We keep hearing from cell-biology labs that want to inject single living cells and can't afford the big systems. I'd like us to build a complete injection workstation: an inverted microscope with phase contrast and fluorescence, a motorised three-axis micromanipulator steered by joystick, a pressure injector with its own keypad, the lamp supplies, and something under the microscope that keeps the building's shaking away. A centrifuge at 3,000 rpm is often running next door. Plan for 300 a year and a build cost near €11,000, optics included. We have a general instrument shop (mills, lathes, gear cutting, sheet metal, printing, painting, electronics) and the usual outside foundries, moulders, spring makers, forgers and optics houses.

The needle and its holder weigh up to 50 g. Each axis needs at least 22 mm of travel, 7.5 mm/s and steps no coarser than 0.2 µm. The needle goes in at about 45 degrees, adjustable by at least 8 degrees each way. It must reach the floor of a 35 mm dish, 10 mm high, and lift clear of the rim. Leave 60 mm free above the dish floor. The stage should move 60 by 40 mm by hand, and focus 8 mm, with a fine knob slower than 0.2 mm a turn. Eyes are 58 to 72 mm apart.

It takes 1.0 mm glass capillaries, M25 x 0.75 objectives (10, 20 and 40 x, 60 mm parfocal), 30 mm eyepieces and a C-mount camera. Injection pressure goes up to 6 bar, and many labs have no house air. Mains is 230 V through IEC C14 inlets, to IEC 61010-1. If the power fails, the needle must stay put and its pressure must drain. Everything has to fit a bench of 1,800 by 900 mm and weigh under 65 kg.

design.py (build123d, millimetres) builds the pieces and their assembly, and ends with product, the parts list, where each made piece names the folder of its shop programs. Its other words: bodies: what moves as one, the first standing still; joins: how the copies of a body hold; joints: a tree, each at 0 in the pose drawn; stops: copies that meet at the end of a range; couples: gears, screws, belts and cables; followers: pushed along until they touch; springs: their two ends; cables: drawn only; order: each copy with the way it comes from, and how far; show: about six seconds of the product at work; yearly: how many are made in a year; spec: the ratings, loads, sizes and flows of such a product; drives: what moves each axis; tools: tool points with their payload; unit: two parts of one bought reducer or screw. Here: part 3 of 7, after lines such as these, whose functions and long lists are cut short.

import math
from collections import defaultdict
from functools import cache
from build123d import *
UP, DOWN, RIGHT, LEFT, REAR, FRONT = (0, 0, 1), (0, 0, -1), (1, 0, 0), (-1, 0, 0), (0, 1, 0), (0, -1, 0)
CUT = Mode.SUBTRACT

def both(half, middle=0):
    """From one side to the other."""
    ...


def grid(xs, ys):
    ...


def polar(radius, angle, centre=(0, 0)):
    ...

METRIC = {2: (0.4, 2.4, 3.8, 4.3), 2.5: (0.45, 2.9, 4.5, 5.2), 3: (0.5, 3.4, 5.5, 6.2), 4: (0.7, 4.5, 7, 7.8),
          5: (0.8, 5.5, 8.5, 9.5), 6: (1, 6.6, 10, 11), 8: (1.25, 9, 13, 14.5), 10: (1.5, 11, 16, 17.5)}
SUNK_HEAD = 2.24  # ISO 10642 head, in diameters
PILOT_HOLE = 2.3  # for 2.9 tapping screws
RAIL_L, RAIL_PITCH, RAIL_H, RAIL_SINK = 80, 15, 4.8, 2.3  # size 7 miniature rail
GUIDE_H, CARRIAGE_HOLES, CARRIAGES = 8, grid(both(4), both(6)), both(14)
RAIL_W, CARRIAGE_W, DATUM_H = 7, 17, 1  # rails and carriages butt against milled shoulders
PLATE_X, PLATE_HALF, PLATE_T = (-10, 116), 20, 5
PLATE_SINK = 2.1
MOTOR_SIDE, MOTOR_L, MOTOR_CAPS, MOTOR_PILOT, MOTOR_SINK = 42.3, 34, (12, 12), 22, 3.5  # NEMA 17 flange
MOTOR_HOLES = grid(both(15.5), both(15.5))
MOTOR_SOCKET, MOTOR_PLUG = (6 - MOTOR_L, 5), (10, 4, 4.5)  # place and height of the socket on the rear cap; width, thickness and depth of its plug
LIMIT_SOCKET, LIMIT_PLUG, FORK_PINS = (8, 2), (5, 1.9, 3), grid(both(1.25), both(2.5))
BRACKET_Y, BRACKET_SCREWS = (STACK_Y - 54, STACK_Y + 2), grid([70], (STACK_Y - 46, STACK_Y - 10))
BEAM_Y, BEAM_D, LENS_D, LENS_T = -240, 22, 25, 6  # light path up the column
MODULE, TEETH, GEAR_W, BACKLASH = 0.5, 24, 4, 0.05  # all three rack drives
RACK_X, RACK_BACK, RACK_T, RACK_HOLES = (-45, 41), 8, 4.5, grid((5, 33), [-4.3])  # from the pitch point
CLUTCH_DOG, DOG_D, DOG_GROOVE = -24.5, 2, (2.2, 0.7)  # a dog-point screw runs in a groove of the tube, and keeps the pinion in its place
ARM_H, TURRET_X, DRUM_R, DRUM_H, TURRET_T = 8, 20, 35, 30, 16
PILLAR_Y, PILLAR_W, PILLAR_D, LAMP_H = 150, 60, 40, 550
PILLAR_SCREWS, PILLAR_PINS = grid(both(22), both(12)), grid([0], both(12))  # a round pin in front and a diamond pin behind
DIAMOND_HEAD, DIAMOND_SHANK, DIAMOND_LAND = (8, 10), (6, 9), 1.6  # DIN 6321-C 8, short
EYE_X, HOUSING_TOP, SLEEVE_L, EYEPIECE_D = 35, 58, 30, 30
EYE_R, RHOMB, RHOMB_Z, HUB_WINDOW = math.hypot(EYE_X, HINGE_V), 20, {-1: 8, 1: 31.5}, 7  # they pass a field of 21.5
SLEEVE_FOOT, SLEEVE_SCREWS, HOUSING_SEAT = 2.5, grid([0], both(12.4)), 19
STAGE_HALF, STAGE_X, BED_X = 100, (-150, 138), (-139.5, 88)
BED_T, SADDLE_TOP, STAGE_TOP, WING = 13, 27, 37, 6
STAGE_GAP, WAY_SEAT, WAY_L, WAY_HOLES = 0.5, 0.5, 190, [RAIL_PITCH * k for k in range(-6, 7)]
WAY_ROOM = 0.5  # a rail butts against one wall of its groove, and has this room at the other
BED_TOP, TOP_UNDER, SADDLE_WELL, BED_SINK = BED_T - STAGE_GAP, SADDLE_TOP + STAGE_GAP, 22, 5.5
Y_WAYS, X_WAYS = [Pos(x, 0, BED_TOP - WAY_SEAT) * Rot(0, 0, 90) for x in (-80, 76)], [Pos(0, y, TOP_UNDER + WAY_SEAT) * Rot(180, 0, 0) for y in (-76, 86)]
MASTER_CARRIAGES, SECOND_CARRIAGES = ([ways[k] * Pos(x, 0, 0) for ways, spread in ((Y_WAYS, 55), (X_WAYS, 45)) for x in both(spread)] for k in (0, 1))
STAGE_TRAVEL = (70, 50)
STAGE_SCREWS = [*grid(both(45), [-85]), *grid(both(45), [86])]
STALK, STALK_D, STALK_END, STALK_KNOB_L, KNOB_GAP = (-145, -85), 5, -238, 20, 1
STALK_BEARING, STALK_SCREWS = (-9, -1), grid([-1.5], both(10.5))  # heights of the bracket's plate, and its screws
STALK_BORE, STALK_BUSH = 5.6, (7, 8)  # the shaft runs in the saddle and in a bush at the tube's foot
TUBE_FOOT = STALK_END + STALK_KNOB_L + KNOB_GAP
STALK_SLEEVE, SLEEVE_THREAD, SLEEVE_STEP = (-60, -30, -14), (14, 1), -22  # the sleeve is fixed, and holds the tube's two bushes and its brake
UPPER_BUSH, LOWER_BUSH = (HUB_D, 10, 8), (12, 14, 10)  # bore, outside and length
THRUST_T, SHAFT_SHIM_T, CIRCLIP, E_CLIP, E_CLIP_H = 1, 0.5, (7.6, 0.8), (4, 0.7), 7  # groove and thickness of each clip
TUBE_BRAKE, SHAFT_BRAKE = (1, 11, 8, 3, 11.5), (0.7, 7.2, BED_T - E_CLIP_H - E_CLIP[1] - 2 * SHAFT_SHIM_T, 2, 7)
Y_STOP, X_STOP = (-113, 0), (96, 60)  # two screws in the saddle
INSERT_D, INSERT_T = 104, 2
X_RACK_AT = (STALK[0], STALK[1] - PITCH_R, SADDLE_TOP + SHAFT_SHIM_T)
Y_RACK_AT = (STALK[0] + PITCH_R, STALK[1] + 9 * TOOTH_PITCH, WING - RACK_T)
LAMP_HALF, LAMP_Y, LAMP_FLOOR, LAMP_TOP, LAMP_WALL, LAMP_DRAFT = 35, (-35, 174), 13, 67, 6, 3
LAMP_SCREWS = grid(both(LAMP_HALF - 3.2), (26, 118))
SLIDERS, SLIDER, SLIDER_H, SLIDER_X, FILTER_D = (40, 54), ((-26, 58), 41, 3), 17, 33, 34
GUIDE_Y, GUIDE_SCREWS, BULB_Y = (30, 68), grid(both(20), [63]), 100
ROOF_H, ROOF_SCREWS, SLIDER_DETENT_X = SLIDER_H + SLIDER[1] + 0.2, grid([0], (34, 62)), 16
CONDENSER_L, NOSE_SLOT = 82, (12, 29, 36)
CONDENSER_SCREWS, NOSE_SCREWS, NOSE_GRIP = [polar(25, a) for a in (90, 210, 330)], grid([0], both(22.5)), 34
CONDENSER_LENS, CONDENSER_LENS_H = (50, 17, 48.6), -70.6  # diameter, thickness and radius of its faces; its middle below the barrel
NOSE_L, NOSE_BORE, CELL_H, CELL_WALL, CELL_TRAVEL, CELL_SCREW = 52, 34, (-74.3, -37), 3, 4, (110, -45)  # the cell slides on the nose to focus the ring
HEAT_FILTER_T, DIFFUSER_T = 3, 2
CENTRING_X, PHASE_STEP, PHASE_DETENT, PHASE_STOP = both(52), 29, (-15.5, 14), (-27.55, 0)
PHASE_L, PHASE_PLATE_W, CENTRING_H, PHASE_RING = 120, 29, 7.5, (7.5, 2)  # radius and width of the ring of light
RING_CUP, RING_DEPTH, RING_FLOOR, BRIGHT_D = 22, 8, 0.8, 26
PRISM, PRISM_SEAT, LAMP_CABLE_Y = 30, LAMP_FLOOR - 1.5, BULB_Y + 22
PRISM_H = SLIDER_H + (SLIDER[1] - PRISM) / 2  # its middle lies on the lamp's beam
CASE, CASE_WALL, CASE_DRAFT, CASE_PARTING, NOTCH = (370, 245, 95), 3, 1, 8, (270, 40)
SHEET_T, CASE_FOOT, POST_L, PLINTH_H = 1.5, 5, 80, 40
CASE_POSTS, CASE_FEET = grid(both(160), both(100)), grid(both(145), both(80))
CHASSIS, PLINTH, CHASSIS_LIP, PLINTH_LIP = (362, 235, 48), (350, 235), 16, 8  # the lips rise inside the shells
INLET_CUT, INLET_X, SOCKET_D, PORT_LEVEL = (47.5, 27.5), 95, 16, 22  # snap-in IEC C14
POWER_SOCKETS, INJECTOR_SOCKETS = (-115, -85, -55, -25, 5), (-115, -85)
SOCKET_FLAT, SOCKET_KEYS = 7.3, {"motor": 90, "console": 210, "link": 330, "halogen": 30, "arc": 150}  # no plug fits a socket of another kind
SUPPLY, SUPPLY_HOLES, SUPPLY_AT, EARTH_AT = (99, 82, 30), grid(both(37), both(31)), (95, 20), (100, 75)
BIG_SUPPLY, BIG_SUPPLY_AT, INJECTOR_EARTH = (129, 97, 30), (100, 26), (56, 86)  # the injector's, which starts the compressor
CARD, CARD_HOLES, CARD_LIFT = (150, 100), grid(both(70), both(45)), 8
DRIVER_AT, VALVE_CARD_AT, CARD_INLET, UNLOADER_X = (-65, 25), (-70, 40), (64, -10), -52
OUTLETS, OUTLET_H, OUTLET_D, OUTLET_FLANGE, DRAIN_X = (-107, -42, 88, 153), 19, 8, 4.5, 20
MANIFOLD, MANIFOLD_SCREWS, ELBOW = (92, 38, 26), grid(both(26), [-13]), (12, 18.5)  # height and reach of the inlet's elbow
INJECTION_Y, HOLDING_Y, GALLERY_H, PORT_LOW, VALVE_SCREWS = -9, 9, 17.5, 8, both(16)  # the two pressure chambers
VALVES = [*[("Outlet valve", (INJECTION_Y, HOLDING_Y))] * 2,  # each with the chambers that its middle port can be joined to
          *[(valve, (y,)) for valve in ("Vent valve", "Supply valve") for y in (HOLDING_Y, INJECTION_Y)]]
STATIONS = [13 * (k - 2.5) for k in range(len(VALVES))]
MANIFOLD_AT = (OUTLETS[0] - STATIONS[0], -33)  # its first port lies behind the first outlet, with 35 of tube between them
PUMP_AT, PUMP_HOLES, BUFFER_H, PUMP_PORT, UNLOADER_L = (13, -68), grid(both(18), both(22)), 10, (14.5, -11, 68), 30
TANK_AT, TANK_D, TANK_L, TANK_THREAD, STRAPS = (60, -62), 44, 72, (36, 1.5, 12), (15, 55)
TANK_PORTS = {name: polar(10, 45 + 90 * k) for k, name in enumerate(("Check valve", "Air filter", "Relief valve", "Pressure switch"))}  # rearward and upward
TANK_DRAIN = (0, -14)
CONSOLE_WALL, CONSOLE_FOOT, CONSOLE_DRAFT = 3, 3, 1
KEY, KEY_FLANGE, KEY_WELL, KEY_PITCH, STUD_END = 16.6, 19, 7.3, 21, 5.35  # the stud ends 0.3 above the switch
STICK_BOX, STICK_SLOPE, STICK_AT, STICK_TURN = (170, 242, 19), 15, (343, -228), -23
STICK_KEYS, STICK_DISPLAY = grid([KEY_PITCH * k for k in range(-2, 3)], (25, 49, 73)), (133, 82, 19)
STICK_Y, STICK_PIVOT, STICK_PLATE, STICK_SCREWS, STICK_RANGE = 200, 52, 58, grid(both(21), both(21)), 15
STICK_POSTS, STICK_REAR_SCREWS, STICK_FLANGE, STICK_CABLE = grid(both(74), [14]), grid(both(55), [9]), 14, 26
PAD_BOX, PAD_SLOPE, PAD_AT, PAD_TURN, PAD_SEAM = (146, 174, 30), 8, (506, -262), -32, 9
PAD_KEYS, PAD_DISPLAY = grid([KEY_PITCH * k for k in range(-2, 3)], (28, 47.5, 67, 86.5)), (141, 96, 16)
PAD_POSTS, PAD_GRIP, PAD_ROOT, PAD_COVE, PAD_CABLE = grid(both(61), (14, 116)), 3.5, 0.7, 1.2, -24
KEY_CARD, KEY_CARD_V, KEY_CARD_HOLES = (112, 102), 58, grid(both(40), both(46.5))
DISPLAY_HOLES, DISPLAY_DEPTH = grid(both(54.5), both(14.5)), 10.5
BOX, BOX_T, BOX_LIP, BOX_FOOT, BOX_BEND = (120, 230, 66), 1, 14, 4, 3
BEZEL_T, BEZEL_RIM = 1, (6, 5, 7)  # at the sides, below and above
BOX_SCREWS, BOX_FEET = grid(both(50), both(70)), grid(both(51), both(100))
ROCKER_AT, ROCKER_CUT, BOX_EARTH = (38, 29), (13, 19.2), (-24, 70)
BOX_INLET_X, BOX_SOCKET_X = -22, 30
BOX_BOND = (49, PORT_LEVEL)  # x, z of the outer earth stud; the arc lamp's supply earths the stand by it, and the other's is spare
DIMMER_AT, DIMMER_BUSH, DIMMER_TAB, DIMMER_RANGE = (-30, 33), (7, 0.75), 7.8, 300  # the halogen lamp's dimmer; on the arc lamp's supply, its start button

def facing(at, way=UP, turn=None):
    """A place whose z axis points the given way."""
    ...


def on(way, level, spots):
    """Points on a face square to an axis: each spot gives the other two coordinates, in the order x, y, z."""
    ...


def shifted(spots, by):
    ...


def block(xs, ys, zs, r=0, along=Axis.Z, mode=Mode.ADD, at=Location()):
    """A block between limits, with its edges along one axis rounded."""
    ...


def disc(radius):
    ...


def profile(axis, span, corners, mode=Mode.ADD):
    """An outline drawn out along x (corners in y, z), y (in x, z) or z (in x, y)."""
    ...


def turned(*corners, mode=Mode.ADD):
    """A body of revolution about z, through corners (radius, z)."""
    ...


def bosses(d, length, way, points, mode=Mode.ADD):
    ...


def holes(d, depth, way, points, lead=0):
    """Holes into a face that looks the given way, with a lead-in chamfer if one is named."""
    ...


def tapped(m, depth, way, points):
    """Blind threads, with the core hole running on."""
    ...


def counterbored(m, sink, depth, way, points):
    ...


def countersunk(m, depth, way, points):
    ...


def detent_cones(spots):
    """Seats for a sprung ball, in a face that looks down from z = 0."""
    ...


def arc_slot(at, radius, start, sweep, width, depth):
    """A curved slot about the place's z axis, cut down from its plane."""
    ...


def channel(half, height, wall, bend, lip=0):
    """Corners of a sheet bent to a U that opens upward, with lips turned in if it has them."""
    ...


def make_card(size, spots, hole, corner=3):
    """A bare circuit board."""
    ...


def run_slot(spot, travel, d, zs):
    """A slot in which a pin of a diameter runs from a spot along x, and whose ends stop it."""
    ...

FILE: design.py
def make_eyepiece_sleeve():
    r = EYEPIECE_D / 2 + 0.02  # takes 30 mm eyepieces
    with BuildPart() as sleeve:
        turned((RHOMB / 2, -6), (16.6, -6), (17, -5.6), (17, 0), (20.5, 0), (20.5, 17), (19, 19), (19, SLEEVE_L - 1), (18, SLEEVE_L), (r, SLEEVE_L),
               (r, SLEEVE_FOOT - 6), (RHOMB / 2, SLEEVE_FOOT - 6))
        holes(METRIC[2][1], SLEEVE_FOOT, DOWN, on(DOWN, -6, SLEEVE_SCREWS))  # their play sets the two eyes parallel
        holes(3, 6.5, REAR, [(0, 20.5, 12)])
    return sleeve.part


# ---- Stage

def rail_screws(way, level=0):
    """Every second hole of a stage rail has a screw."""
    return [(way * Pos(x, 0, level)).position for x in WAY_HOLES[::2]]


def carriage_screws(place, level):
    return [(place * Pos(x, y, level)).position for x, y in CARRIAGE_HOLES]


def rail_seats(ways):
    for way in ways:
        block(both(WAY_L / 2 + 4), (-RAIL_W / 2, RAIL_W / 2 + WAY_ROOM), (0, WAY_SEAT), r=3.2, mode=CUT, at=way)
        tapped(2, 4.5, Plane(way).z_dir, rail_screws(way))


def rack_screws(at, turn):
    return [tuple((Pos(at) * Rot(0, 0, turn) * Pos(x, y)).position)[:2] for x, y in RACK_HOLES]


def make_stage_bed():
    x, y = Y_STOP
    with BuildPart() as bed:
        block(BED_X, both(STAGE_HALF), (0, BED_TOP), r=3)
        block((BED_X[0], -BED_X[1] - 6), both(STAGE_HALF), (0, WING), mode=CUT)
        rail_seats(Y_WAYS)
        holes(80, BED_TOP, UP, [(TURRET_X, 0, BED_TOP)])
        counterbored(5, BED_SINK, BED_TOP, UP, on(UP, BED_TOP, STAGE_SCREWS))
        counterbored(2, PLATE_SINK, BED_TOP - WING, UP, on(UP, BED_TOP, rack_screws(Y_RACK_AT, 90)))
        tapped(5, 9, DOWN, on(DOWN, 0, BRACKET_SCREWS))
        block(both(2.2, x), both(STAGE_TRAVEL[1] / 2 + 2.05, y), (BED_TOP - 3.2, BED_TOP), r=2.1, mode=CUT)
    return bed.part

def make_stage_saddle():
    with BuildPart() as saddle:
        block((STAGE_X[0] - 3, STAGE_X[1]), both(STAGE_HALF), (BED_T, SADDLE_TOP), r=3)
        block(both(40, TURRET_X), both(63), (BED_T, SADDLE_TOP), r=20, mode=CUT)
        block((-134, -94), both(58), (SADDLE_WELL, SADDLE_TOP), r=12, mode=CUT)  # lightens it
        for way in (*Y_WAYS, *X_WAYS):
            block((-WAY_L / 2 - STAGE_TRAVEL[0] / 2 - 6, STAGE_X[1] + 6), both(RAIL_W / 2 + 1), (0, RAIL_H + 0.5), r=4, mode=CUT, at=way)
        for place, aside in [*grid(MASTER_CARRIAGES, [0.5]), *grid(SECOND_CARRIAGES, [0])]:
            block(both(14), both(CARRIAGE_W / 2 + 0.5, aside), (0, GUIDE_H), r=3.2, mode=CUT, at=place)
            wall = (SADDLE_TOP - BED_T) / 2
            counterbored(2, wall - PLATE_T + PLATE_SINK, wall, Plane(place).z_dir, carriage_screws(place, GUIDE_H + wall))
        holes(STALK_D + 0.03, SADDLE_TOP - BED_T, UP, [(*STALK, SADDLE_TOP)])
        counterbored(3, 4, SADDLE_TOP - BED_T, UP, on(UP, SADDLE_TOP, shifted(STALK_SCREWS, STALK)))
        holes(4, SADDLE_TOP - BED_T, UP, on(UP, SADDLE_TOP, (X_STOP, Y_STOP)))
    return saddle.part


def make_stage_top():
    with BuildPart() as top:
        block(STAGE_X, both(STAGE_HALF), (TOP_UNDER, STAGE_TOP), r=3)
        rail_seats(X_WAYS)
        block((STAGE_X[0] - 10, -100), (-STAGE_HALF - 10, STALK[1] + 8), (TOP_UNDER, X_RACK_AT[2] + RACK_T), r=5.5, mode=CUT)
        block(both(STAGE_TRAVEL[0] / 2 + 2.05, X_STOP[0]), both(2.2, X_STOP[1]), (TOP_UNDER, STAGE_TOP - 3.3), r=2.1, mode=CUT)
        holes(INSERT_D + 0.3, INSERT_T, UP, [(0, 0, STAGE_TOP)])
        holes(INSERT_D - 8, 10, UP, [(0, 0, STAGE_TOP)])
        countersunk(2, 5, UP, on(UP, STAGE_TOP, rack_screws(X_RACK_AT, 0)))
    return top.part


def make_stage_insert():
    return make_ring(25, INSERT_D, INSERT_T)


def make_stalk_bracket():
    """Hangs from the saddle on each side of the y pinion; the sleeve screws into it."""
    with BuildPart() as bracket:
        block(both(9.5), both(14), STALK_BEARING, r=2)
        for side in (-1, 1):
            block((-9.5, 5), (side * 7.5, side * 14), (STALK_BEARING[1], BED_T), r=2)
        holes(SLEEVE_THREAD[0], STALK_BEARING[1] - STALK_BEARING[0], DOWN, [(0, 0, STALK_BEARING[0])])
        tapped(3, 8, UP, on(UP, BED_T, STALK_SCREWS))
    return bracket.part


def make_stalk_shaft():
    """Its groove takes an E-clip to DIN 6799."""
    r, root, low, high = STALK_D / 2, E_CLIP[0] / 2, E_CLIP_H - 0.05, E_CLIP_H + E_CLIP[1]
    foot, head = STALK_END + 4, X_RACK_AT[2] + GEAR_W
    with BuildPart() as shaft:
        turned((0, foot), (r - 0.4, foot), (r, foot + 0.4), (r, low), (root, low), (root, high), (r, high), (r, head - 0.3), (r - 0.3, head), (0, head))
    return shaft.part


def make_stalk_tube():
    """Two journals, a shoulder for the brake, a groove for a circlip to DIN 471, and the pinion's seat."""
    upper, lower, root, (seat, deep) = UPPER_BUSH[0] / 2, LOWER_BUSH[0] / 2, CIRCLIP[0] / 2, STALK_BUSH
    neck, shoulder, clip = STALK_SLEEVE[0] - 0.5, SLEEVE_STEP - TUBE_BRAKE[2] - 2 * THRUST_T, STALK_BEARING[1] + THRUST_T
    groove, head = (clip - 0.1, clip + CIRCLIP[1]), Y_RACK_AT[2] + RACK_T
    with BuildPart() as tube:
        turned((seat / 2, TUBE_FOOT), (6.5, TUBE_FOOT), (6.5, neck), (lower, neck), (lower, shoulder - 0.4), (lower - 0.4, shoulder), (upper, shoulder),
               (upper, groove[0]), (root, groove[0]), (root, groove[1]), (upper, groove[1]), (upper, head - 0.4), (upper - 0.4, head),
               (STALK_BORE / 2, head), (STALK_BORE / 2, TUBE_FOOT + deep + 1), (seat / 2, TUBE_FOOT + deep + 1))
    return tube.part


def make_stalk_sleeve():
    """Fixed housing of the stalk, with a bush at each end."""
    (foot, collar, waist), (seat, top), r = STALK_SLEEVE, STALK_BEARING, SLEEVE_THREAD[0] / 2
    with BuildPart() as sleeve:
        turned((LOWER_BUSH[1] / 2, foot), (15, foot), (16, foot + 1), (16, collar - 1), (15, collar), (9, collar), (9, waist), (8.5, waist + 0.5), (8.5, seat),
               (r - 0.7, seat), (r - 0.7, seat + 2), (r, seat + 2), (r, top - 0.5), (r - 0.5, top), (UPPER_BUSH[1] / 2, top),
               (UPPER_BUSH[1] / 2, SLEEVE_STEP), (LOWER_BUSH[1] / 2, SLEEVE_STEP))
    return sleeve.part


def make_tube_brake_spring():
    return make_coil(*TUBE_BRAKE)


def make_shaft_brake_spring():
    return make_coil(*SHAFT_BRAKE)


def make_y_knob():
    with BuildPart() as knob:
        turned((6.55, 0), (9.5, 0), (10.5, 1), (10.5, STALK_KNOB_L - 1), (9.5, STALK_KNOB_L), (6.55, STALK_KNOB_L))
        holes(3, 5, REAR, [(0, 10.5, STALK_KNOB_L / 2)])
    return knob.part


def make_x_knob():
    with BuildPart() as knob:
        turned((0, 0), (8.5, 0), (9.5, 1), (9.5, STALK_KNOB_L - 1), (8.5, STALK_KNOB_L), (2.52, STALK_KNOB_L), (2.52, 3), (0, 3))
        holes(3, 8, REAR, [(0, 9.5, STALK_KNOB_L / 2)])
    return knob.part


# ---- Lamp head and condenser

def make_lamp_floor():
    with BuildPart() as floor:
        block(both(LAMP_HALF), LAMP_Y, (0, LAMP_FLOOR), r=8.5)
        holes(BEAM_D, LAMP_FLOOR, DOWN, [(0, 0, 0)])
        holes(PRISM + 0.2, LAMP_FLOOR - PRISM_SEAT, UP, [(0, 0, LAMP_FLOOR)])
        holes(7, LAMP_FLOOR, DOWN, [(0, LAMP_CABLE_Y, 0)])
        holes(12, LAMP_FLOOR - SHEET_T, UP, [(0, LAMP_CABLE_Y, LAMP_FLOOR)])
        holes(5.5, LAMP_FLOOR, DOWN, on(DOWN, 0, grid((-12, 0, 12), [BULB_Y - 18])))  # air inlets
        holes(5, LAMP_FLOOR, DOWN, on(DOWN, 0, grid([SLIDER_DETENT_X], SLIDERS)))
        holes(METRIC[3][1], LAMP_FLOOR, DOWN, on(DOWN, 0, LAMP_SCREWS))
        counterbored(3, 6, LAMP_FLOOR, DOWN, on(DOWN, 0, GUIDE_SCREWS))
        counterbored(3, 6, LAMP_FLOOR, UP, on(UP, LAMP_FLOOR, CONDENSER_SCREWS))
        counterbored(6, 7, LAMP_FLOOR, UP, on(UP, LAMP_FLOOR, shifted(PILLAR_SCREWS, (0, PILLAR_Y))))
        tapped(3, 7, UP, on(UP, LAMP_FLOOR, grid(both(12), [BULB_Y])))
    return floor.part


def make_prism_seat():
    return make_ring(PRISM - 4, PRISM, PRISM_H - PRISM_SEAT)


def lamp_hood_body(inset=0, stock=0):
    """The hood's skin, or with an inset the room inside it; stock is what its rim carries."""
    flare = stock * math.tan(math.radians(LAMP_DRAFT))
    with BuildPart() as skin:
        with BuildSketch(Plane.XY.offset(LAMP_FLOOR - stock)):
            with Locations((0, sum(LAMP_Y) / 2)):
                RectangleRounded(2 * (LAMP_HALF - inset + flare), LAMP_Y[1] - LAMP_Y[0] - 2 * (inset - flare), (7 if inset else 8.5) + flare)
        extrude(amount=LAMP_TOP - LAMP_FLOOR + stock - inset, taper=LAMP_DRAFT)
        fillet(skin.edges().group_by(Axis.Z)[-1], 3 if inset else 5)
    return skin.part


def make_lamp_hood():
    with BuildPart() as hood:
        add(lamp_hood_body())
        add(lamp_hood_body(LAMP_WALL), mode=CUT)
        for y in SLIDERS:
            block((25.2, LAMP_HALF), both(1.75, y), (SLIDER_H - 1.3, SLIDER_H + SLIDER[1] + 1.3), r=1.7, along=Axis.X, mode=CUT)
        tapped(3, 8, DOWN, on(DOWN, LAMP_FLOOR, LAMP_SCREWS))
        holes(5.5, 8, UP, on(UP, LAMP_TOP, grid((-12, 0, 12), [BULB_Y + k for k in (0, 12, 24, 36)])))  # vents
    return hood.part


def make_filter_guide():
    """Two slots for the filter sliders, and the seat of the heat filter and the collector lens."""
    middle = SLIDER_H + SLIDER[1] / 2
    with BuildPart() as guide:
        block(both(25), GUIDE_Y, (LAMP_FLOOR, ROOF_H))
        for y in SLIDERS:
            block(both(25), both(SLIDER[2] / 2 + 0.15, y), (SLIDER_H, LAMP_TOP), mode=CUT)
        holes(BEAM_D, GUIDE_Y[1] - GUIDE_Y[0], REAR, [(0, GUIDE_Y[1], middle)])
        holes(LENS_D + 0.1, LENS_T + HEAT_FILTER_T, REAR, [(0, GUIDE_Y[1], middle)])
        tapped(3, 7, DOWN, on(DOWN, LAMP_FLOOR, GUIDE_SCREWS))
        holes(5.5, SLIDER_H - LAMP_FLOOR + 1.5, DOWN, on(DOWN, LAMP_FLOOR, grid([SLIDER_DETENT_X], SLIDERS)))
        tapped(2, 5.5, UP, on(UP, ROOF_H, ROOF_SCREWS))
    return guide.part


def make_guide_roof():
    """Keeps the filter sliders level."""
    with BuildPart() as roof:
        block(both(25), GUIDE_Y, (0, SHEET_T), r=2)
        countersunk(2, SHEET_T, UP, on(UP, SHEET_T, ROOF_SCREWS))
    return roof.part


def make_filter_slider():
    xs, height, thickness = SLIDER
    with BuildPart() as slider:
        block(xs, both(height / 2), (0, thickness), r=2)
        block(both(6, xs[1] - 12), (-height / 2 - 5, 0), (0, thickness), r=1.5)  # finger tab
        holes(FILTER_D + 0.2, thickness, DOWN, [(0, 0, 0)])
        block(both(3, xs[1] - 12), (height / 2 - 3, height), (0, thickness), r=1.5, mode=CUT)  # finger notch
        for x in (SLIDER_DETENT_X, SLIDER_DETENT_X - SLIDER_X):  # it clicks in and out
            profile(Axis.Z, (0, thickness), [(x - 1.2, -height / 2), (x + 1.2, -height / 2), (x, 1.2 - height / 2)], CUT)
    return slider.part


def make_condenser_barrel():
    """Hangs from z = 0."""
    with BuildPart() as barrel:
        turned((11, 0), (31, 0), (31, -13), (35, -13), (36, -14), (36, -22), (34.5, -22), (34.5, -24), (36, -24), (36, 1 - CONDENSER_L), (35, -CONDENSER_L),
               (15, -CONDENSER_L), (15, -20), (11, -20))
        holes(LENS_D + 0.1, DIFFUSER_T + 0.1, UP, [(0, 0, 0)])
        tapped(3, 7, UP, on(UP, 0, CONDENSER_SCREWS))
        tapped(3, 7, DOWN, on(DOWN, -CONDENSER_L, NOSE_SCREWS))
        run_slot((CENTRING_X[1], 0), -PHASE_STEP, 5, (-CONDENSER_L, 3.5 - CONDENSER_L))  # stops the slider by a centring screw
    return barrel.part


def make_condenser_nose():
    """The phase slider runs through its slot; the lens cell slides on its spigot, as far as the groove lets its screw go."""
    (_, floor, width), r, (low, high) = NOSE_SLOT, CONDENSER_LENS[0] / 2, both(CELL_TRAVEL / 2 + 1.55, CELL_SCREW[1])
    with BuildPart() as nose:
        turned((NOSE_BORE / 2, 0), (26, 0), (26, -NOSE_GRIP), (r, -NOSE_GRIP), (r, high), (r - 0.8, high), (r - 0.8, low), (r, low), (r, 0.5 - NOSE_L),
               (r - 0.5, -NOSE_L), (NOSE_BORE / 2 + 1, -NOSE_L), (NOSE_BORE / 2 + 1, 7 - NOSE_L), (NOSE_BORE / 2, 7 - NOSE_L))
        block(both(30), both(width / 2), (-floor, 0), mode=CUT)
        counterbored(3, NOSE_L - NOSE_GRIP, NOSE_L, DOWN, on(DOWN, -NOSE_L, NOSE_SCREWS))
        tapped(5, 12.5, UP, [(*PHASE_DETENT, -floor)])
    return nose.part


def make_condenser_cell():
    """The lens lies on its lip, and its mouth clears the nose's screws."""
    (d, thickness, curve), (low, high), (angle, level) = CONDENSER_LENS, CELL_H, CELL_SCREW
    bore, lip, r = d / 2 + 0.05, d / 2 - 2, d / 2 + CELL_WALL
    seat = round(CONDENSER_LENS_H - thickness / 2 + curve - math.sqrt(curve ** 2 - lip ** 2), 1)
    with BuildPart() as cell:
        turned((lip, low), (r - 1.5, low), (r, low + 1.5), (r, high - 0.5), (r - 0.5, high), (bore + 0.5, high), (bore + 0.5, high - 2.5), (bore, high - 2.5),
               (bore, seat), (lip, seat))
        holes(3, CELL_WALL + 1, (*polar(1, angle), 0), [(*polar(r, angle), level)])
    return cell.part


def make_phase_slider():
    """Two openings, each with a detent: one for the phase ring, and one for bright field."""
    top, floor, width = NOSE_SLOT
    stations = grid((0, PHASE_STEP), [0])
    with BuildPart() as slider:
        block(both(PHASE_L / 2), both(width / 2 - 0.05), (0, floor - top), r=3)
        for side in (-1, 1):  # run under the barrel
            block(both(22), (side * (PHASE_PLATE_W / 2 + 1), side * (width / 2 - 0.05)), (0, floor - 0.1))
        tapped(3, 7, UP, on(UP, floor - top, grid(CENTRING_X, [0])))
        for d, spot in zip((RING_CUP + 3, BRIGHT_D + 4), stations):
            holes(d, floor - top, DOWN, [(*spot, 0)])
        holes(3, 5, DOWN, [(*PHASE_STOP, 0)])
        detent_cones(shifted(stations, PHASE_DETENT))
    return slider.part


def make_phase_plate():
    """Carries the phase ring. It shifts 1 each way under the centring screws, which then clamp it."""
    with BuildPart() as plate:
        block(both(PHASE_L / 2), both(PHASE_PLATE_W / 2), (0, SHEET_T), r=3)
        holes(RING_CUP + 0.2, SHEET_T, DOWN, [(0, 0, 0)])
        holes(BRIGHT_D, SHEET_T, DOWN, [(PHASE_STEP, 0, 0)])
        holes(5, SHEET_T, DOWN, on(DOWN, 0, grid(CENTRING_X, [0])))
    return plate.part


def phase_ring_blank():
    r, floor = RING_CUP / 2, RING_FLOOR - RING_DEPTH
    with BuildPart() as cup:
        turned((0, -RING_DEPTH), (r - 0.3, -RING_DEPTH), (r, 0.3 - RING_DEPTH), (r, 0), (r + 1, 0), (r + 1, 1), (r - 1.5, 1), (r - 1.5, floor), (0, floor))
    return cup.part


def make_phase_ring():
    """A cup that hangs from the plate at z = 0; the slits in its floor are the ring of light for all three objectives."""
    radius, width = PHASE_RING
    with BuildPart() as ring:
        add(phase_ring_blank())
        for start in (12, 132, 252):
            arc_slot(Pos(0, 0, RING_FLOOR - RING_DEPTH), radius, start, 96, width, RING_FLOOR)
    return ring.part


def make_centring_block():
    with BuildPart() as pad:
        block((-13, 5), both(PHASE_PLATE_W / 2), (0, CENTRING_H), r=3)
        holes(METRIC[3][1], CENTRING_H, DOWN, [(0, 0, 0)])
        holes(BRIGHT_D, CENTRING_H, DOWN, [(PHASE_STEP - CENTRING_X[1], 0, 0)])  # clears the bright-field opening
    return pad.part


# ======================================================================================================
# Power unit and injector
# ======================================================================================================

def case_body(inset=0):
    """The case's skin, or with an inset the room inside it."""
    slope, (width, depth, height) = math.tan(math.radians(CASE_DRAFT)), CASE
    low, top = 0 if inset else CASE_PARTING, height - inset
    x, y = (size / 2 - inset + (CASE_PARTING - low) * slope for size in (width, depth))
    draft = (top - low) * slope
    with BuildPart() as skin:
        profile(Axis.Y, both(depth), [(-x, low), (x, low), (x - draft, top, 10 - inset), (draft - x, top, 10 - inset)])
        profile(Axis.X, both(width), [(-y, low), (y, low), (y - draft, top), (draft - y, top)], Mode.INTERSECT)
        fillet([e for e in skin.edges() if abs(e.center().Y) > y - 5 and e.center().Z > low + 1], 4 - inset)
        if not inset:
            rim = skin.faces().sort_by(Axis.Z)[0]  # the skirt below the parting line
            loft([rim, Pos(0, 0, -low) * scale(rim, 1 - low * slope / y, mode=Mode.PRIVATE)], ruled=True)
            block(both(x + 0.3), both(depth), (0, 2 * height), r=low, along=Axis.Y, mode=Mode.INTERSECT)
    return skin.part


def case_window():
    """The shell's opening for the rear sockets."""
    half, high = NOTCH[0] / 2, NOTCH[1]
    with BuildPart() as window:
        profile(Axis.Y, both(10, CASE[1] / 2), [(-half - 3, 0), (half + 3, 0), (half, high, 5), (-half, high, 5)])
    return window.part


def make_case_shell():
    ceiling, seat = CASE[2] - CASE_WALL, SHEET_T + POST_L
    with BuildPart() as shell:
        add(case_body())
        add(case_body(CASE_WALL), mode=CUT)
        block(both(CASE[0] / 2), both(CASE[1] / 2 - CASE_WALL - 1), (0, CASE_WALL), mode=CUT)
        for x, y in CASE_POSTS:  # bosses for brass inserts
            with Locations((x, y, seat)):
                Cone(4.5, 4.7, ceiling - seat, align=(Align.CENTER, Align.CENTER, Align.MIN))
        holes(5, ceiling - seat, DOWN, on(DOWN, seat, CASE_POSTS))
        for x in (-90, 0, 90):  # ribs under the top
            profile(Axis.Y, both(CASE[1] / 2 - CASE_WALL - 0.5), [(x - 0.7, ceiling - 8), (x + 0.7, ceiling - 8), (x + 0.85, ceiling + 1), (x - 0.85, ceiling + 1)])
        add(case_window(), mode=CUT)
    return shell.part


def chassis_holes(card_at, supply_at, earth_at):
    """What both chassis carry: case posts, power supply and board."""
    holes(METRIC[4][1], SHEET_T, DOWN, on(DOWN, 0, CASE_POSTS))
    holes(METRIC[3][1], SHEET_T, DOWN, on(DOWN, 0, shifted(SUPPLY_HOLES, supply_at)))
    holes(4.2, SHEET_T, DOWN, on(DOWN, 0, shifted(CARD_HOLES, card_at)))
    holes(4, SHEET_T, DOWN, [(*earth_at, 0)])  # earth stud; paint is masked round it


def rear_holes(y, sockets, inlet_x=INLET_X):
    block(both(INLET_CUT[0] / 2, inlet_x), both(3, y), both(INLET_CUT[1] / 2, PORT_LEVEL), r=1, along=Axis.Y, mode=CUT)
    with BuildSketch(Plane.XZ.offset(-y)) as openings:  # a flat keeps each socket from turning
        with Locations(*grid(sockets, [PORT_LEVEL])):
            Circle(SOCKET_D / 2 + 0.1)
        split(bisect_by=Plane.XZ.offset(SOCKET_FLAT + 0.1 - PORT_LEVEL), keep=Keep.BOTTOM)
    extrude(openings.sketch, SHEET_T, FRONT, mode=CUT)


def make_power_chassis():
    """A tray that closes the shell from below."""
    width, depth, height = CHASSIS
    y, relief = depth / 2, 2 * SHEET_T + 1
    with BuildPart() as chassis:
        profile(Axis.X, both(width / 2 - relief), [(-y, 0), (y, 0, 2 * SHEET_T), (y, height), (y - SHEET_T, height), (y - SHEET_T, SHEET_T, SHEET_T), (-y, SHEET_T)])
        profile(Axis.Y, (-y, y - relief), channel(width / 2, CHASSIS_LIP, SHEET_T, SHEET_T))
        chassis_holes(DRIVER_AT, SUPPLY_AT, EARTH_AT)
        rear_holes(y, POWER_SOCKETS)
        for x in range(-120, 121, 20):  # vents
            block(both(2, x), (-70, -35), (0, SHEET_T), r=1.9, mode=CUT)
    return chassis.part


def make_injector_plinth():
    """A tray: its front carries the outlets, and its rear rises to close the shell's opening."""
    (width, depth), bend = PLINTH, 2 * SHEET_T
    x, y = width / 2, depth / 2
    with BuildPart() as plinth:
        profile(Axis.X, both(x - bend - 1), channel(y, PLINTH_H, SHEET_T, SHEET_T))
        profile(Axis.Y, both(y - bend - 1), channel(x, PLINTH_H + PLINTH_LIP, SHEET_T, SHEET_T))
        block(both(x), (-y, SHEET_T - y), (bend + 1, PLINTH_H))
        block(both(x - bend - 1), (y - SHEET_T, y), (PLINTH_H, PLINTH_H + CHASSIS[2]))
        chassis_holes(VALVE_CARD_AT, BIG_SUPPLY_AT, INJECTOR_EARTH)
        rear_holes(y, INJECTOR_SOCKETS)
        holes(OUTLET_D + 0.2, SHEET_T, FRONT, on(FRONT, -y, grid(OUTLETS, [OUTLET_H])))
        holes(OUTLET_D + 0.2, SHEET_T, REAR, [(DRAIN_X, y, OUTLET_H)])
        for u in range(-120, 41, 20):  # air comes in through the floor and leaves at the rear
            block(both(2, u), (-108, -88), (0, SHEET_T), r=1.9, mode=CUT)
            block(both(2, u), both(3, y), (PLINTH_H + 10, PLINTH_H + 34), r=1.9, along=Axis.Y, mode=CUT)
        fixings = [*shifted(MANIFOLD_SCREWS, MANIFOLD_AT), *shifted(PUMP_HOLES, PUMP_AT), *strap_screws()]
        holes(METRIC[3][1], SHEET_T, DOWN, on(DOWN, 0, fixings))
    return plinth.part


def strap_screws():
    return shifted(grid(STRAPS, both(TANK_D / 2 + 8)), TANK_AT)


def make_driver_board():
    return make_card(CARD, CARD_HOLES, 3.2)


def make_valve_board():
    return make_card(CARD, CARD_HOLES, 3.2)


def make_manifold():
    """Two chambers run along it. The valves' middle ports lead down to the outlets and silencers in front, or to the supply at the right."""
    length, depth, height = MANIFOLD
    mouths = on(LEFT, -length / 2, grid((INJECTION_Y, HOLDING_Y), [GALLERY_H]))
    ports, inlet = on(FRONT, -depth / 2, grid(STATIONS[:4], [PORT_LOW])), [(length / 2, 0, PORT_LOW)]
    with BuildPart() as manifold:
        block(both(length / 2), both(depth / 2), (0, height), r=2)
        holes(7, length / 2 + STATIONS[-1] + 2.5, LEFT, mouths)
        holes(8, 8, LEFT, mouths)
        for way, points, reach in ((FRONT, ports, depth / 2), (RIGHT, inlet, length / 2 - STATIONS[4])):
            holes(5, 5.5, way, points)
            holes(4.2, reach + 2, way, points)
        holes(1.8, height - PORT_LOW, UP, on(UP, height, grid(STATIONS, [0])))
        holes(1.8, height - GALLERY_H, UP, [(x, y, height) for x, (_, chambers) in zip(STATIONS, VALVES) for y in chambers])
        tapped(2, 4.5, UP, on(UP, height, grid(STATIONS, VALVE_SCREWS)))
        tapped(3, 6, DOWN, on(DOWN, 0, MANIFOLD_SCREWS))
    return manifold.part


def make_accumulator():
    """Air vessel for 7 bar, relieved at 8, with a drain at its lowest point."""
    r, (d, pitch, long) = TANK_D / 2, TANK_THREAD
    with BuildPart() as tank:
        turned((0, 0), (r - 1, 0), (r, 1), (r, TANK_L), (d / 2 + 0.2, TANK_L), (d / 2 + 0.2, TANK_L - 3), (d / 2, TANK_L - 3),
               (d / 2, TANK_L - long - 3), ((d - pitch) / 2, TANK_L - long - 3), ((d - pitch) / 2, 7), (0, 7))
        holes(5, 7, DOWN, [(*TANK_DRAIN, 0)])
    return tank.part


def make_accumulator_cap():
    r, (d, _, long) = TANK_D / 2, TANK_THREAD
    with BuildPart() as cap:
        turned((0, -long), (d / 2 - 1, -long), (d / 2, 1 - long), (d / 2, -3), (d / 2 - 1, -3), (d / 2 - 1, 0), (r, 0), (r, 5), (r - 1, 6), (0, 6))
        holes(5, long + 6, UP, on(UP, 6, TANK_PORTS.values()))
    return cap.part


def make_outlet():
    """Bulkhead coupling: z = 0 on the panel, a barb for the inner tube behind, and an M5 port with an O-ring in front."""
    r, top = OUTLET_D / 2, OUTLET_FLANGE
    with BuildPart() as outlet:
        turned((0.8, -16), (1.3, -16), (1.8, -13.5), (1.5, -13.5), (1.5, -9), (r - 0.6, -9), (r, -8.4), (r, -1.5), (r - 0.7, -1.5), (r - 0.7, 0),
               (7.5, 0), (7.5, top - 0.5), (7, top), (3.7, top), (3.7, top - 0.8), (2.5, top - 0.8), (2.5, -5), (2.1, -5), (2.1, -7), (0.8, -7))
    return outlet.part


def make_outlet_cap():
    with BuildPart() as cap:  # like the tube's plug it screws in
        turned((0, -8.5), (2, -8.5), (2.5, -8), (2.5, -1.5), (2, -1.5), (2, 0), (7.5, 0), (7.5, 7.5, 1), (0, 7.5))
    return cap.part


# ======================================================================================================
# Joystick console and injector keypad
# ======================================================================================================

STICK_TOP = Pos(0, 0, STICK_BOX[2]) * Rot(STICK_SLOPE, 0, 0)  # the sloping top faces
PAD_TOP = Pos(0, 0, PAD_BOX[2]) * Rot(PAD_SLOPE, 0, 0)


def under(top, spots, depth):
    """Points at a depth below a sloping top."""
    return [(top * Pos(u, v, -depth)).position for u, v in spots]


def drafted(width, ys, corner, level, height):
    """A rounded box that narrows from a level, upward or downward."""
    with BuildSketch(Plane.XY.offset(level)) as plan:
        with Locations((0, sum(ys) / 2)):
            RectangleRounded(width, ys[1] - ys[0], corner)
    extrude(plan.sketch, height, taper=CONSOLE_DRAFT)


def towers(d, length, way, points, mode=Mode.ADD):
    """Round posts that widen from their ends."""
    with Locations(*[facing(p, way) for p in points]):
        Cone(d / 2, d / 2 + length * math.tan(math.radians(CONSOLE_DRAFT)), length, align=(Align.CENTER, Align.CENTER, Align.MIN), mode=mode)


def cored(d, depth, points):
    """Moulded holes for tapping screws, open downward, with draft."""
    towers(d - depth * math.tan(math.radians(CONSOLE_DRAFT)), depth, DOWN, [(x, y, z + depth) for x, y, z in points], CUT)


def panel_bosses(top, display):
    """Ends and depths of the bosses that hold the board and the display."""
    patterns = ((shifted(KEY_CARD_HOLES, (0, KEY_CARD_V)), KEY_WELL), (shifted(DISPLAY_HOLES, (0, display[0])), DISPLAY_DEPTH))
    return [(under(top, spots, depth), depth) for spots, depth in patterns]


def panel_screw_holes(top, display):
    for ends, depth in panel_bosses(top, display):
        holes(1.7, depth - 1.8, -Plane(top).z_dir, ends)


def key_panel(top, keys, display):
    """Openings for keys and display, with the bosses behind them; under a slope each boss has a gusset along the draw."""
    out, (v, width, height) = Plane(top).z_dir, display
    for ends, depth in panel_bosses(top, display):
        towers(4.6, depth - 2, out, ends)
        for end in ends if out.Y else []:
            loft([Plane(end + Vector(UP) * rise, z_dir=out) * disc(2.5 + rise / 40) for rise in (0, depth - 2)])
    with Locations(*[top * Pos(u, v) for u, v in keys]):
        block(both(KEY / 2 + 0.3), both(KEY / 2 + 0.3), both(CONSOLE_WALL + 0.5), r=1.3, mode=CUT)
    block(both(width / 2), both(height / 2, v), both(CONSOLE_WALL + 0.5), r=1, mode=CUT, at=top)


def stick_body(inset=0):
    """The console's skin, or with an inset the room inside it."""
    width, depth, _ = STICK_BOX
    with BuildPart() as wedge:
        drafted(width - 2 * inset, (inset, depth - inset), 11 - inset, 0, 120)
        split(bisect_by=Plane(STICK_TOP).offset(-inset), keep=Keep.BOTTOM)
        fillet(wedge.faces().sort_by(Axis.Z)[-1].edges(), 4 - inset)
        if not inset:
            block(both(57), (11, 96), (-0.4, 1), r=2, mode=CUT, at=STICK_TOP)  # recess of the key field
    return wedge.part


def stick_rear(height):
    """y of the rear wall's outside."""
    return STICK_BOX[1] - height * math.tan(math.radians(CONSOLE_DRAFT))


def stick_moulding():
    slope = math.radians(STICK_SLOPE)
    with BuildPart() as shell:
        add(stick_body())
        add(stick_body(CONSOLE_WALL), mode=CUT)
        for x, y, end in [*on(UP, SHEET_T, STICK_POSTS), *on(UP, STICK_PLATE, shifted(STICK_SCREWS, (0, STICK_Y)))]:
            length = STICK_BOX[2] + y * math.tan(slope) - CONSOLE_WALL / math.cos(slope) - end
            towers(5.8, length + 1.2, UP, [(x, y, end)])
            cored(PILOT_HOLE, 10, [(x, y, end)])
        key_panel(STICK_TOP, STICK_KEYS, STICK_DISPLAY)
        towers(35, 50, DOWN, [(0, STICK_Y, 85)], CUT)
    return shell.part


def make_joystick_shell():
    with BuildPart() as shell:
        add(stick_moulding())
        panel_screw_holes(STICK_TOP, STICK_DISPLAY)
        holes(7, 2 * CONSOLE_WALL, REAR, [(0, STICK_BOX[1], STICK_CABLE)])
        holes(3.2, 2 * CONSOLE_WALL, REAR, on(REAR, STICK_BOX[1], STICK_REAR_SCREWS))
    return shell.part

def make_joystick_floor():
    """Its rear edge is bent up, and is screwed to the shell's wall."""
    x, rear = STICK_BOX[0] / 2 - CONSOLE_WALL - 0.3, stick_rear(STICK_FLANGE) - CONSOLE_WALL
    start = rear - 2 * SHEET_T
    with BuildPart() as floor:
        block(both(x), (CONSOLE_WALL + 0.3, start - 2), (0, SHEET_T), r=8)
        profile(Axis.X, both(x - 10), [(start - 10, 0), (rear, 0, 2 * SHEET_T), (rear, STICK_FLANGE), (rear - SHEET_T, STICK_FLANGE),
                                       (rear - SHEET_T, SHEET_T, SHEET_T), (start - 10, SHEET_T)])
        holes(3.2, SHEET_T, DOWN, on(DOWN, 0, STICK_POSTS))
        holes(PILOT_HOLE, SHEET_T, REAR, on(REAR, rear, STICK_REAR_SCREWS))
    return floor.part


def make_stick_knob():
    with BuildPart() as knob:
        turned((4.02, 0), (7, 0), (12, 4), (12, 37, 2), (7.1, 37), (7.1, 35.5), (6, 35.5), (6, 27), (5.5, 27), (5.5, 24), (4.02, 24))
        holes(3, 9, REAR, [(0, 12, 10)])
    return knob.part


def keypad_top_body(inset=0):
    """The skin above the seam, or with an inset the room inside it; z = 0 is the sloping top."""
    width, depth, _ = PAD_BOX
    with BuildPart() as skin:
        drafted(width - 2 * inset, (inset, depth - inset), 7 - inset, -PAD_SEAM, PAD_SEAM - inset)
        fillet(skin.edges().group_by(Axis.Z)[-1], PAD_COVE if inset else 2)
        if not inset:
            block(both(width / 2 - 8), (8, depth - 8), (-0.6, 1), r=2, mode=CUT)  # sunk front panel
    return skin.part


def make_keypad_top():
    with BuildPart() as top:
        add(keypad_top_body())
        add(keypad_top_body(CONSOLE_WALL), mode=CUT)
        key_panel(Location(), PAD_KEYS, PAD_DISPLAY)
        panel_screw_holes(Location(), PAD_DISPLAY)
        towers(5.8, PAD_SEAM - 2, UP, on(UP, -PAD_SEAM, PAD_POSTS))
        cored(PILOT_HOLE, PAD_SEAM - 2.2, on(DOWN, -PAD_SEAM, PAD_POSTS))
    return top.part


def keypad_tub_body(inset=0):
    """The skin below the seam, with the wells of the screws, or with an inset the room inside it."""
    (width, depth, _), floor = PAD_BOX, Plane(PAD_TOP.inverse())
    with BuildPart() as skin:
        drafted(width - 2 * inset, (inset, depth - inset), 7 - inset, -PAD_SEAM, -70)
        split(bisect_by=floor.offset(inset), keep=Keep.TOP)
        if inset:
            towers(11, 70, DOWN, on(DOWN, -PAD_SEAM, PAD_POSTS), CUT)
            fillet([e for root in skin.faces().filter_by(floor)[0].inner_wires() for e in root.edges()], PAD_ROOT)
            fillet(skin.faces().filter_by(floor)[0].outer_wire().edges(), inset / 2)
        else:
            fillet(skin.faces().sort_by(Axis.Z)[0].edges(), 3)
            towers(6.6, 70, DOWN, on(DOWN, -PAD_SEAM - PAD_GRIP, PAD_POSTS), CUT)
    return skin.part


def keypad_tub_moulding():
    with BuildPart() as tub:
        add(keypad_tub_body())
        add(keypad_tub_body(CONSOLE_WALL), mode=CUT)
        holes(3.2, PAD_GRIP, UP, on(UP, -PAD_SEAM, PAD_POSTS))
    return tub.part


def make_keypad_tub():
    with BuildPart() as tub:
        add(keypad_tub_moulding())
        holes(7, 2 * CONSOLE_WALL, REAR, [(0, PAD_BOX[1], PAD_CABLE)])
    return tub.part


def key_body():
    skirt = KEY_WELL - CONSOLE_WALL
    with BuildPart() as key:
        block(both(KEY_FLANGE / 2), both(KEY_FLANGE / 2), (0, skirt), r=1.5)
        with BuildSketch(Plane.XY.offset(skirt)):
            RectangleRounded(KEY, KEY, 1.5)
        extrude(amount=CONSOLE_WALL + 1, taper=2)
        fillet(key.edges().group_by(Axis.Z)[-1], 0.8)
    return key.part


def make_key():
    """A rubber key: its skirt is clamped between panel and board, and its stud presses the switch."""
    with BuildPart() as key:
        add(key_body())
        block(both(6.8), both(6.8), (0, STUD_END + 1.2), r=1.5, mode=CUT)
        bosses(3.5, 1.2, UP, [(0, 0, STUD_END)])
    return key.part


def make_joystick_board():
    return make_card(KEY_CARD, KEY_CARD_HOLES, 2.7)


def make_keypad_board():
    return make_card(KEY_CARD, KEY_CARD_HOLES, 2.7)


# ======================================================================================================
# Lamp supplies
# ======================================================================================================

def make_supply_hood():
    width, depth, height = BOX
    with BuildPart() as hood:
        profile(Axis.Y, both(depth / 2), [(u, height - v, *r) for u, v, *r in channel(width / 2, height, BOX_T, BOX_BEND, BOX_LIP)])
        holes(3.2, BOX_T, DOWN, on(DOWN, 0, BOX_SCREWS))
    return hood.part


def make_supply_chassis():
    """Floor, front and rear in one; z = 0 lies on the hood's lips."""
    width, depth, height = BOX
    x, y, top = width / 2 - BOX_T - 0.3, depth / 2 - 1, height - 2 * BOX_T - 0.3
    with BuildPart() as chassis:
        profile(Axis.X, both(x - BOX_BEND), channel(y, top, SHEET_T, SHEET_T))
        for side in (-1, 1):
            block(both(x), (side * y, side * (y - SHEET_T)), (2 * SHEET_T + 1, top), r=BOX_BEND, along=Axis.Y)
        holes(PILOT_HOLE, SHEET_T, DOWN, on(DOWN, 0, BOX_SCREWS))
        holes(METRIC[3][1], SHEET_T, DOWN, [(y, x, 0) for x, y in SUPPLY_HOLES])
        holes(4, SHEET_T, DOWN, [(*BOX_EARTH, 0)])  # earth stud; paint is masked round it
        block(both(ROCKER_CUT[0] / 2, ROCKER_AT[0]), both(3, -y), both(ROCKER_CUT[1] / 2, ROCKER_AT[1]), mode=CUT)
        holes(DIMMER_BUSH[0] + 0.3, SHEET_T, FRONT, on(FRONT, -y, [DIMMER_AT]))
        holes(3, SHEET_T, FRONT, on(FRONT, -y, shifted([DIMMER_AT], (DIMMER_TAB, 0))))
        rear_holes(y, [BOX_SOCKET_X], BOX_INLET_X)
        holes(4, SHEET_T, REAR, on(REAR, y, [BOX_BOND]))  # outer earth stud; paint is masked round it
        for u in range(-45, 46, 10):  # vents
            block(both(2, u), both(3, y), (43, 57), r=1.9, along=Axis.Y, mode=CUT)
    return chassis.part


def make_supply_bezel():
    """Frames the sunk front panel, flush with the hood's edge; y runs up from the chassis' underside."""
    x, top, (side, below, above) = BOX[0] / 2 - BOX_T - 0.3, BOX[2] - 2 * BOX_T - 0.3, BEZEL_RIM
    with BuildPart() as bezel:
        block(both(x), (0.2, top), (0, BEZEL_T), r=BOX_BEND)
        block(both(x - side), (below, top - above), (0, BEZEL_T), r=2, mode=CUT)
    return bezel.part


# ======================================================================================================
# Standard parts and bought units
# ======================================================================================================

@cache
def make_ring(inner, outer, length):
    with BuildPart() as ring:
        bosses(outer, length, UP, [(0, 0, 0)])
        if inner:
            holes(inner, length, DOWN, [(0, 0, 0)])
    return ring.part


def make_coil(wire, outside, length, *_):
    """The room that a fitted coil spring takes."""
    return make_ring(outside - 2 * wire, outside, length)


def make_revolved(*corners):
    with BuildPart() as part:
        turned(*corners)
    return part.part


def hexagon(flats, zs, mode=Mode.ADD):
    profile(Axis.Z, zs, [polar(flats / math.sqrt(3), 60 * k) for k in range(6)], mode)


def make_screw(kind, m, length):
    """The origin lies on the face that bears on the work (the top of a countersunk or set screw), the shank at -z."""
    r, tip = m / 2, 0.12 * m
    shank = [(0, -length), (r - tip, -length), (r, tip - length)]
    if kind == "Cap":
        head = METRIC[m][2] / 2
        top, corners = m, [(r, 0), (head, 0), (head, 0.9 * m), (head - 0.1 * m, m)]
    elif kind == "Countersunk":
        top, corners = 0, [(r, r - SUNK_HEAD * r), (SUNK_HEAD * r, 0)]
    elif kind == "Set":
        top, corners = 0, [(r, 0)]
    else:  # pan and tapping screws
        top, corners = 0.8 * m, [(r, 0), (0.94 * m, 0), (0.94 * m, 0.4 * m), (0.55 * m, 0.8 * m)]
    with BuildPart() as screw:
        turned(*shank, *corners, (0, top))
        hexagon((0.5 if kind in ("Set", "Countersunk") else 0.75) * m, (top - 0.45 * m, top), CUT)
    return screw.part


def make_dog_screw():
    """M3 x 6; the end of its dog is z = 0."""
    with BuildPart() as screw:
        turned((0, 0), (DOG_D / 2, 0), (DOG_D / 2, 1.5), (1.5, 2), (1.5, 6), (0, 6))
        hexagon(1.5, (4.5, 6), CUT)
    return screw.part


def make_nut(m, flats, height):
    with BuildPart() as nut:
        hexagon(flats, (0, height))
        holes(m, height, DOWN, [(0, 0, 0)])
    return nut.part


def make_circlip():
    """Sits on its groove's floor, with its lugs toward -y."""
    inner, lugs = CIRCLIP[0] / 2, grid(both(2.1), [-5.4])
    with BuildPart() as clip:
        bosses(2 * inner + 2.4, CIRCLIP[1], UP, [(0, 0.3, 0)])
        for x, y in lugs:
            block(both(1.2, x), (y - 1.1, -2), (0, CIRCLIP[1]), r=0.8)
        holes(2 * inner, CIRCLIP[1], DOWN, [(0, 0, 0)])
        block(both(0.9), (-8, 0), (0, CIRCLIP[1]), mode=CUT)
        holes(1.2, CIRCLIP[1], DOWN, on(DOWN, 0, lugs))
    return clip.part


def make_e_clip():
    """Open toward +x."""
    with BuildPart() as clip:
        add(make_ring(E_CLIP[0], 9, E_CLIP[1]))
        block((0, 5), both(0.42 * E_CLIP[0]), (0, E_CLIP[1]), mode=CUT)
    return clip.part


def make_dowel(d, length):
    return make_revolved((0, 0), (0.4 * d, 0), (d / 2, 0.1 * d), (d / 2, length - 0.1 * d), (0.4 * d, length), (0, length))


def make_diamond_pin():
    """The shank is n6 and the head g6; the head is relieved to two lands, which look along x. z = 0 is the shoulder."""
    (d, height), (shank, length) = DIAMOND_HEAD, DIAMOND_SHANK
    r, seat = (d - 0.01) / 2, (shank + 0.01) / 2
    with BuildPart() as pin:
        turned((0, -length), (seat - 0.3, -length), (seat, 1 - length), (seat, 0), (r, 0), (r, height - 3), (r - 0.8, height), (0, height))
        for side in (-1, 1):
            flank = [(d / 2, DIAMOND_LAND / 2), (d / 2, d), (-d / 2, d), (-d / 2, DIAMOND_LAND / 2), (0, 0.4 * d)]
            profile(Axis.Z, (1.6, height), [(x, side * y) for x, y in flank], CUT)
    return pin.part


def make_o_ring(bore, cord):
    with BuildPart() as ring:
        Torus((bore + cord) / 2, cord / 2)
    return ring.part


def make_wave_washer(bore, outside, sheet, height):
    """Three waves, at its working height."""
    swing = (height - sheet) / 2
    rims = [Edge.make_spline([(*polar(d / 2, a), swing * (1 + math.cos(math.radians(3 * a)))) for a in range(0, 360, 10)], periodic=True) for d in (bore, outside)]
    with BuildPart() as washer:
        extrude(Face.make_surface_from_curves(*rims), sheet, dir=UP)
    return washer.part


def make_foot(d, height):
    return make_revolved((0, 0), (d / 2, 0), (0.42 * d, -height), (0, -height))


def make_thumb_screw(m, length, head, height, collar=0):
    return make_revolved((0, -length), (0.4 * m, -length), (m / 2, 0.1 * m - length), (m / 2, 0), *([(m, 0), (m, collar)] if collar else []),
                         (head / 2, collar), (head / 2, collar + height, 0.8), (0, collar + height))


def make_ball_knob():
    with BuildPart() as knob:
        with Locations((0, 0, 7)):
            Sphere(8)
        block(both(8), both(8), (-2, 0), mode=CUT)
        holes(4, 7.2, DOWN, [(0, 0, 0)])
    return knob.part


def make_standoff(length):
    with BuildPart() as standoff:
        hexagon(7, (0, length))
        bosses(4, 6, UP, [(0, 0, length)])
        holes(4, 9, DOWN, [(0, 0, 0)])
    return standoff.part


def motor_slice(zs):
    c = MOTOR_SIDE / 2
    profile(Axis.Z, zs, [p for a in range(4) for p in (tuple(Vector(c, s * (c - 4)).rotate(Axis.Z, 90 * a))[:2] for s in (-1, 1))])


MOTOR_PLUG_AT = facing((0, -MOTOR_SIDE / 2 - MOTOR_SOCKET[1], MOTOR_SOCKET[0]), FRONT, RIGHT)
LIMIT_PLUG_AT = facing((2, 0, 1.4), RIGHT, REAR)  # on its socket


def make_wire_plug(width, thickness, depth):
    """A crimp housing with a key along one side; z = 0 is its socket's mouth."""
    with BuildPart() as plug:
        block(both(width / 2), both(thickness / 2), (-depth, 1.5))
        block(both(0.5, width / 4), (thickness / 2, thickness / 2 + 0.3), (-depth, 1.5))
    return plug.part


def make_limit_socket():
    """Lies on the board, with its mouth toward +x."""
    with BuildPart() as socket:
        block(both(2), both(3), (0, 2.9))
        add(LIMIT_PLUG_AT * make_wire_plug(*LIMIT_PLUG), mode=CUT)
    return socket.part


def make_motor_caps():
    """Flange on z = 0, shaft toward +z, socket at -y; its four case screws are long and hold it."""
    with BuildPart() as caps:
        motor_slice((-MOTOR_CAPS[0], 0))
        motor_slice((-MOTOR_L, MOTOR_CAPS[1] - MOTOR_L))
        bosses(MOTOR_PILOT, 2, UP, [(0, 0, 0)])
        holes(5.1, MOTOR_L - 1, UP, [(0, 0, 2)])
        holes(16, 0.6, DOWN, [(0, 0, -MOTOR_L)])
        counterbored(3, MOTOR_SINK, MOTOR_L, DOWN, on(DOWN, -MOTOR_L, MOTOR_HOLES))
        block(both(6), (-MOTOR_SIDE / 2 - MOTOR_SOCKET[1], -MOTOR_SIDE / 2), both(3, MOTOR_SOCKET[0]))  # keyed four-pin socket
        add(MOTOR_PLUG_AT * make_wire_plug(*MOTOR_PLUG), mode=CUT)
    return caps.part
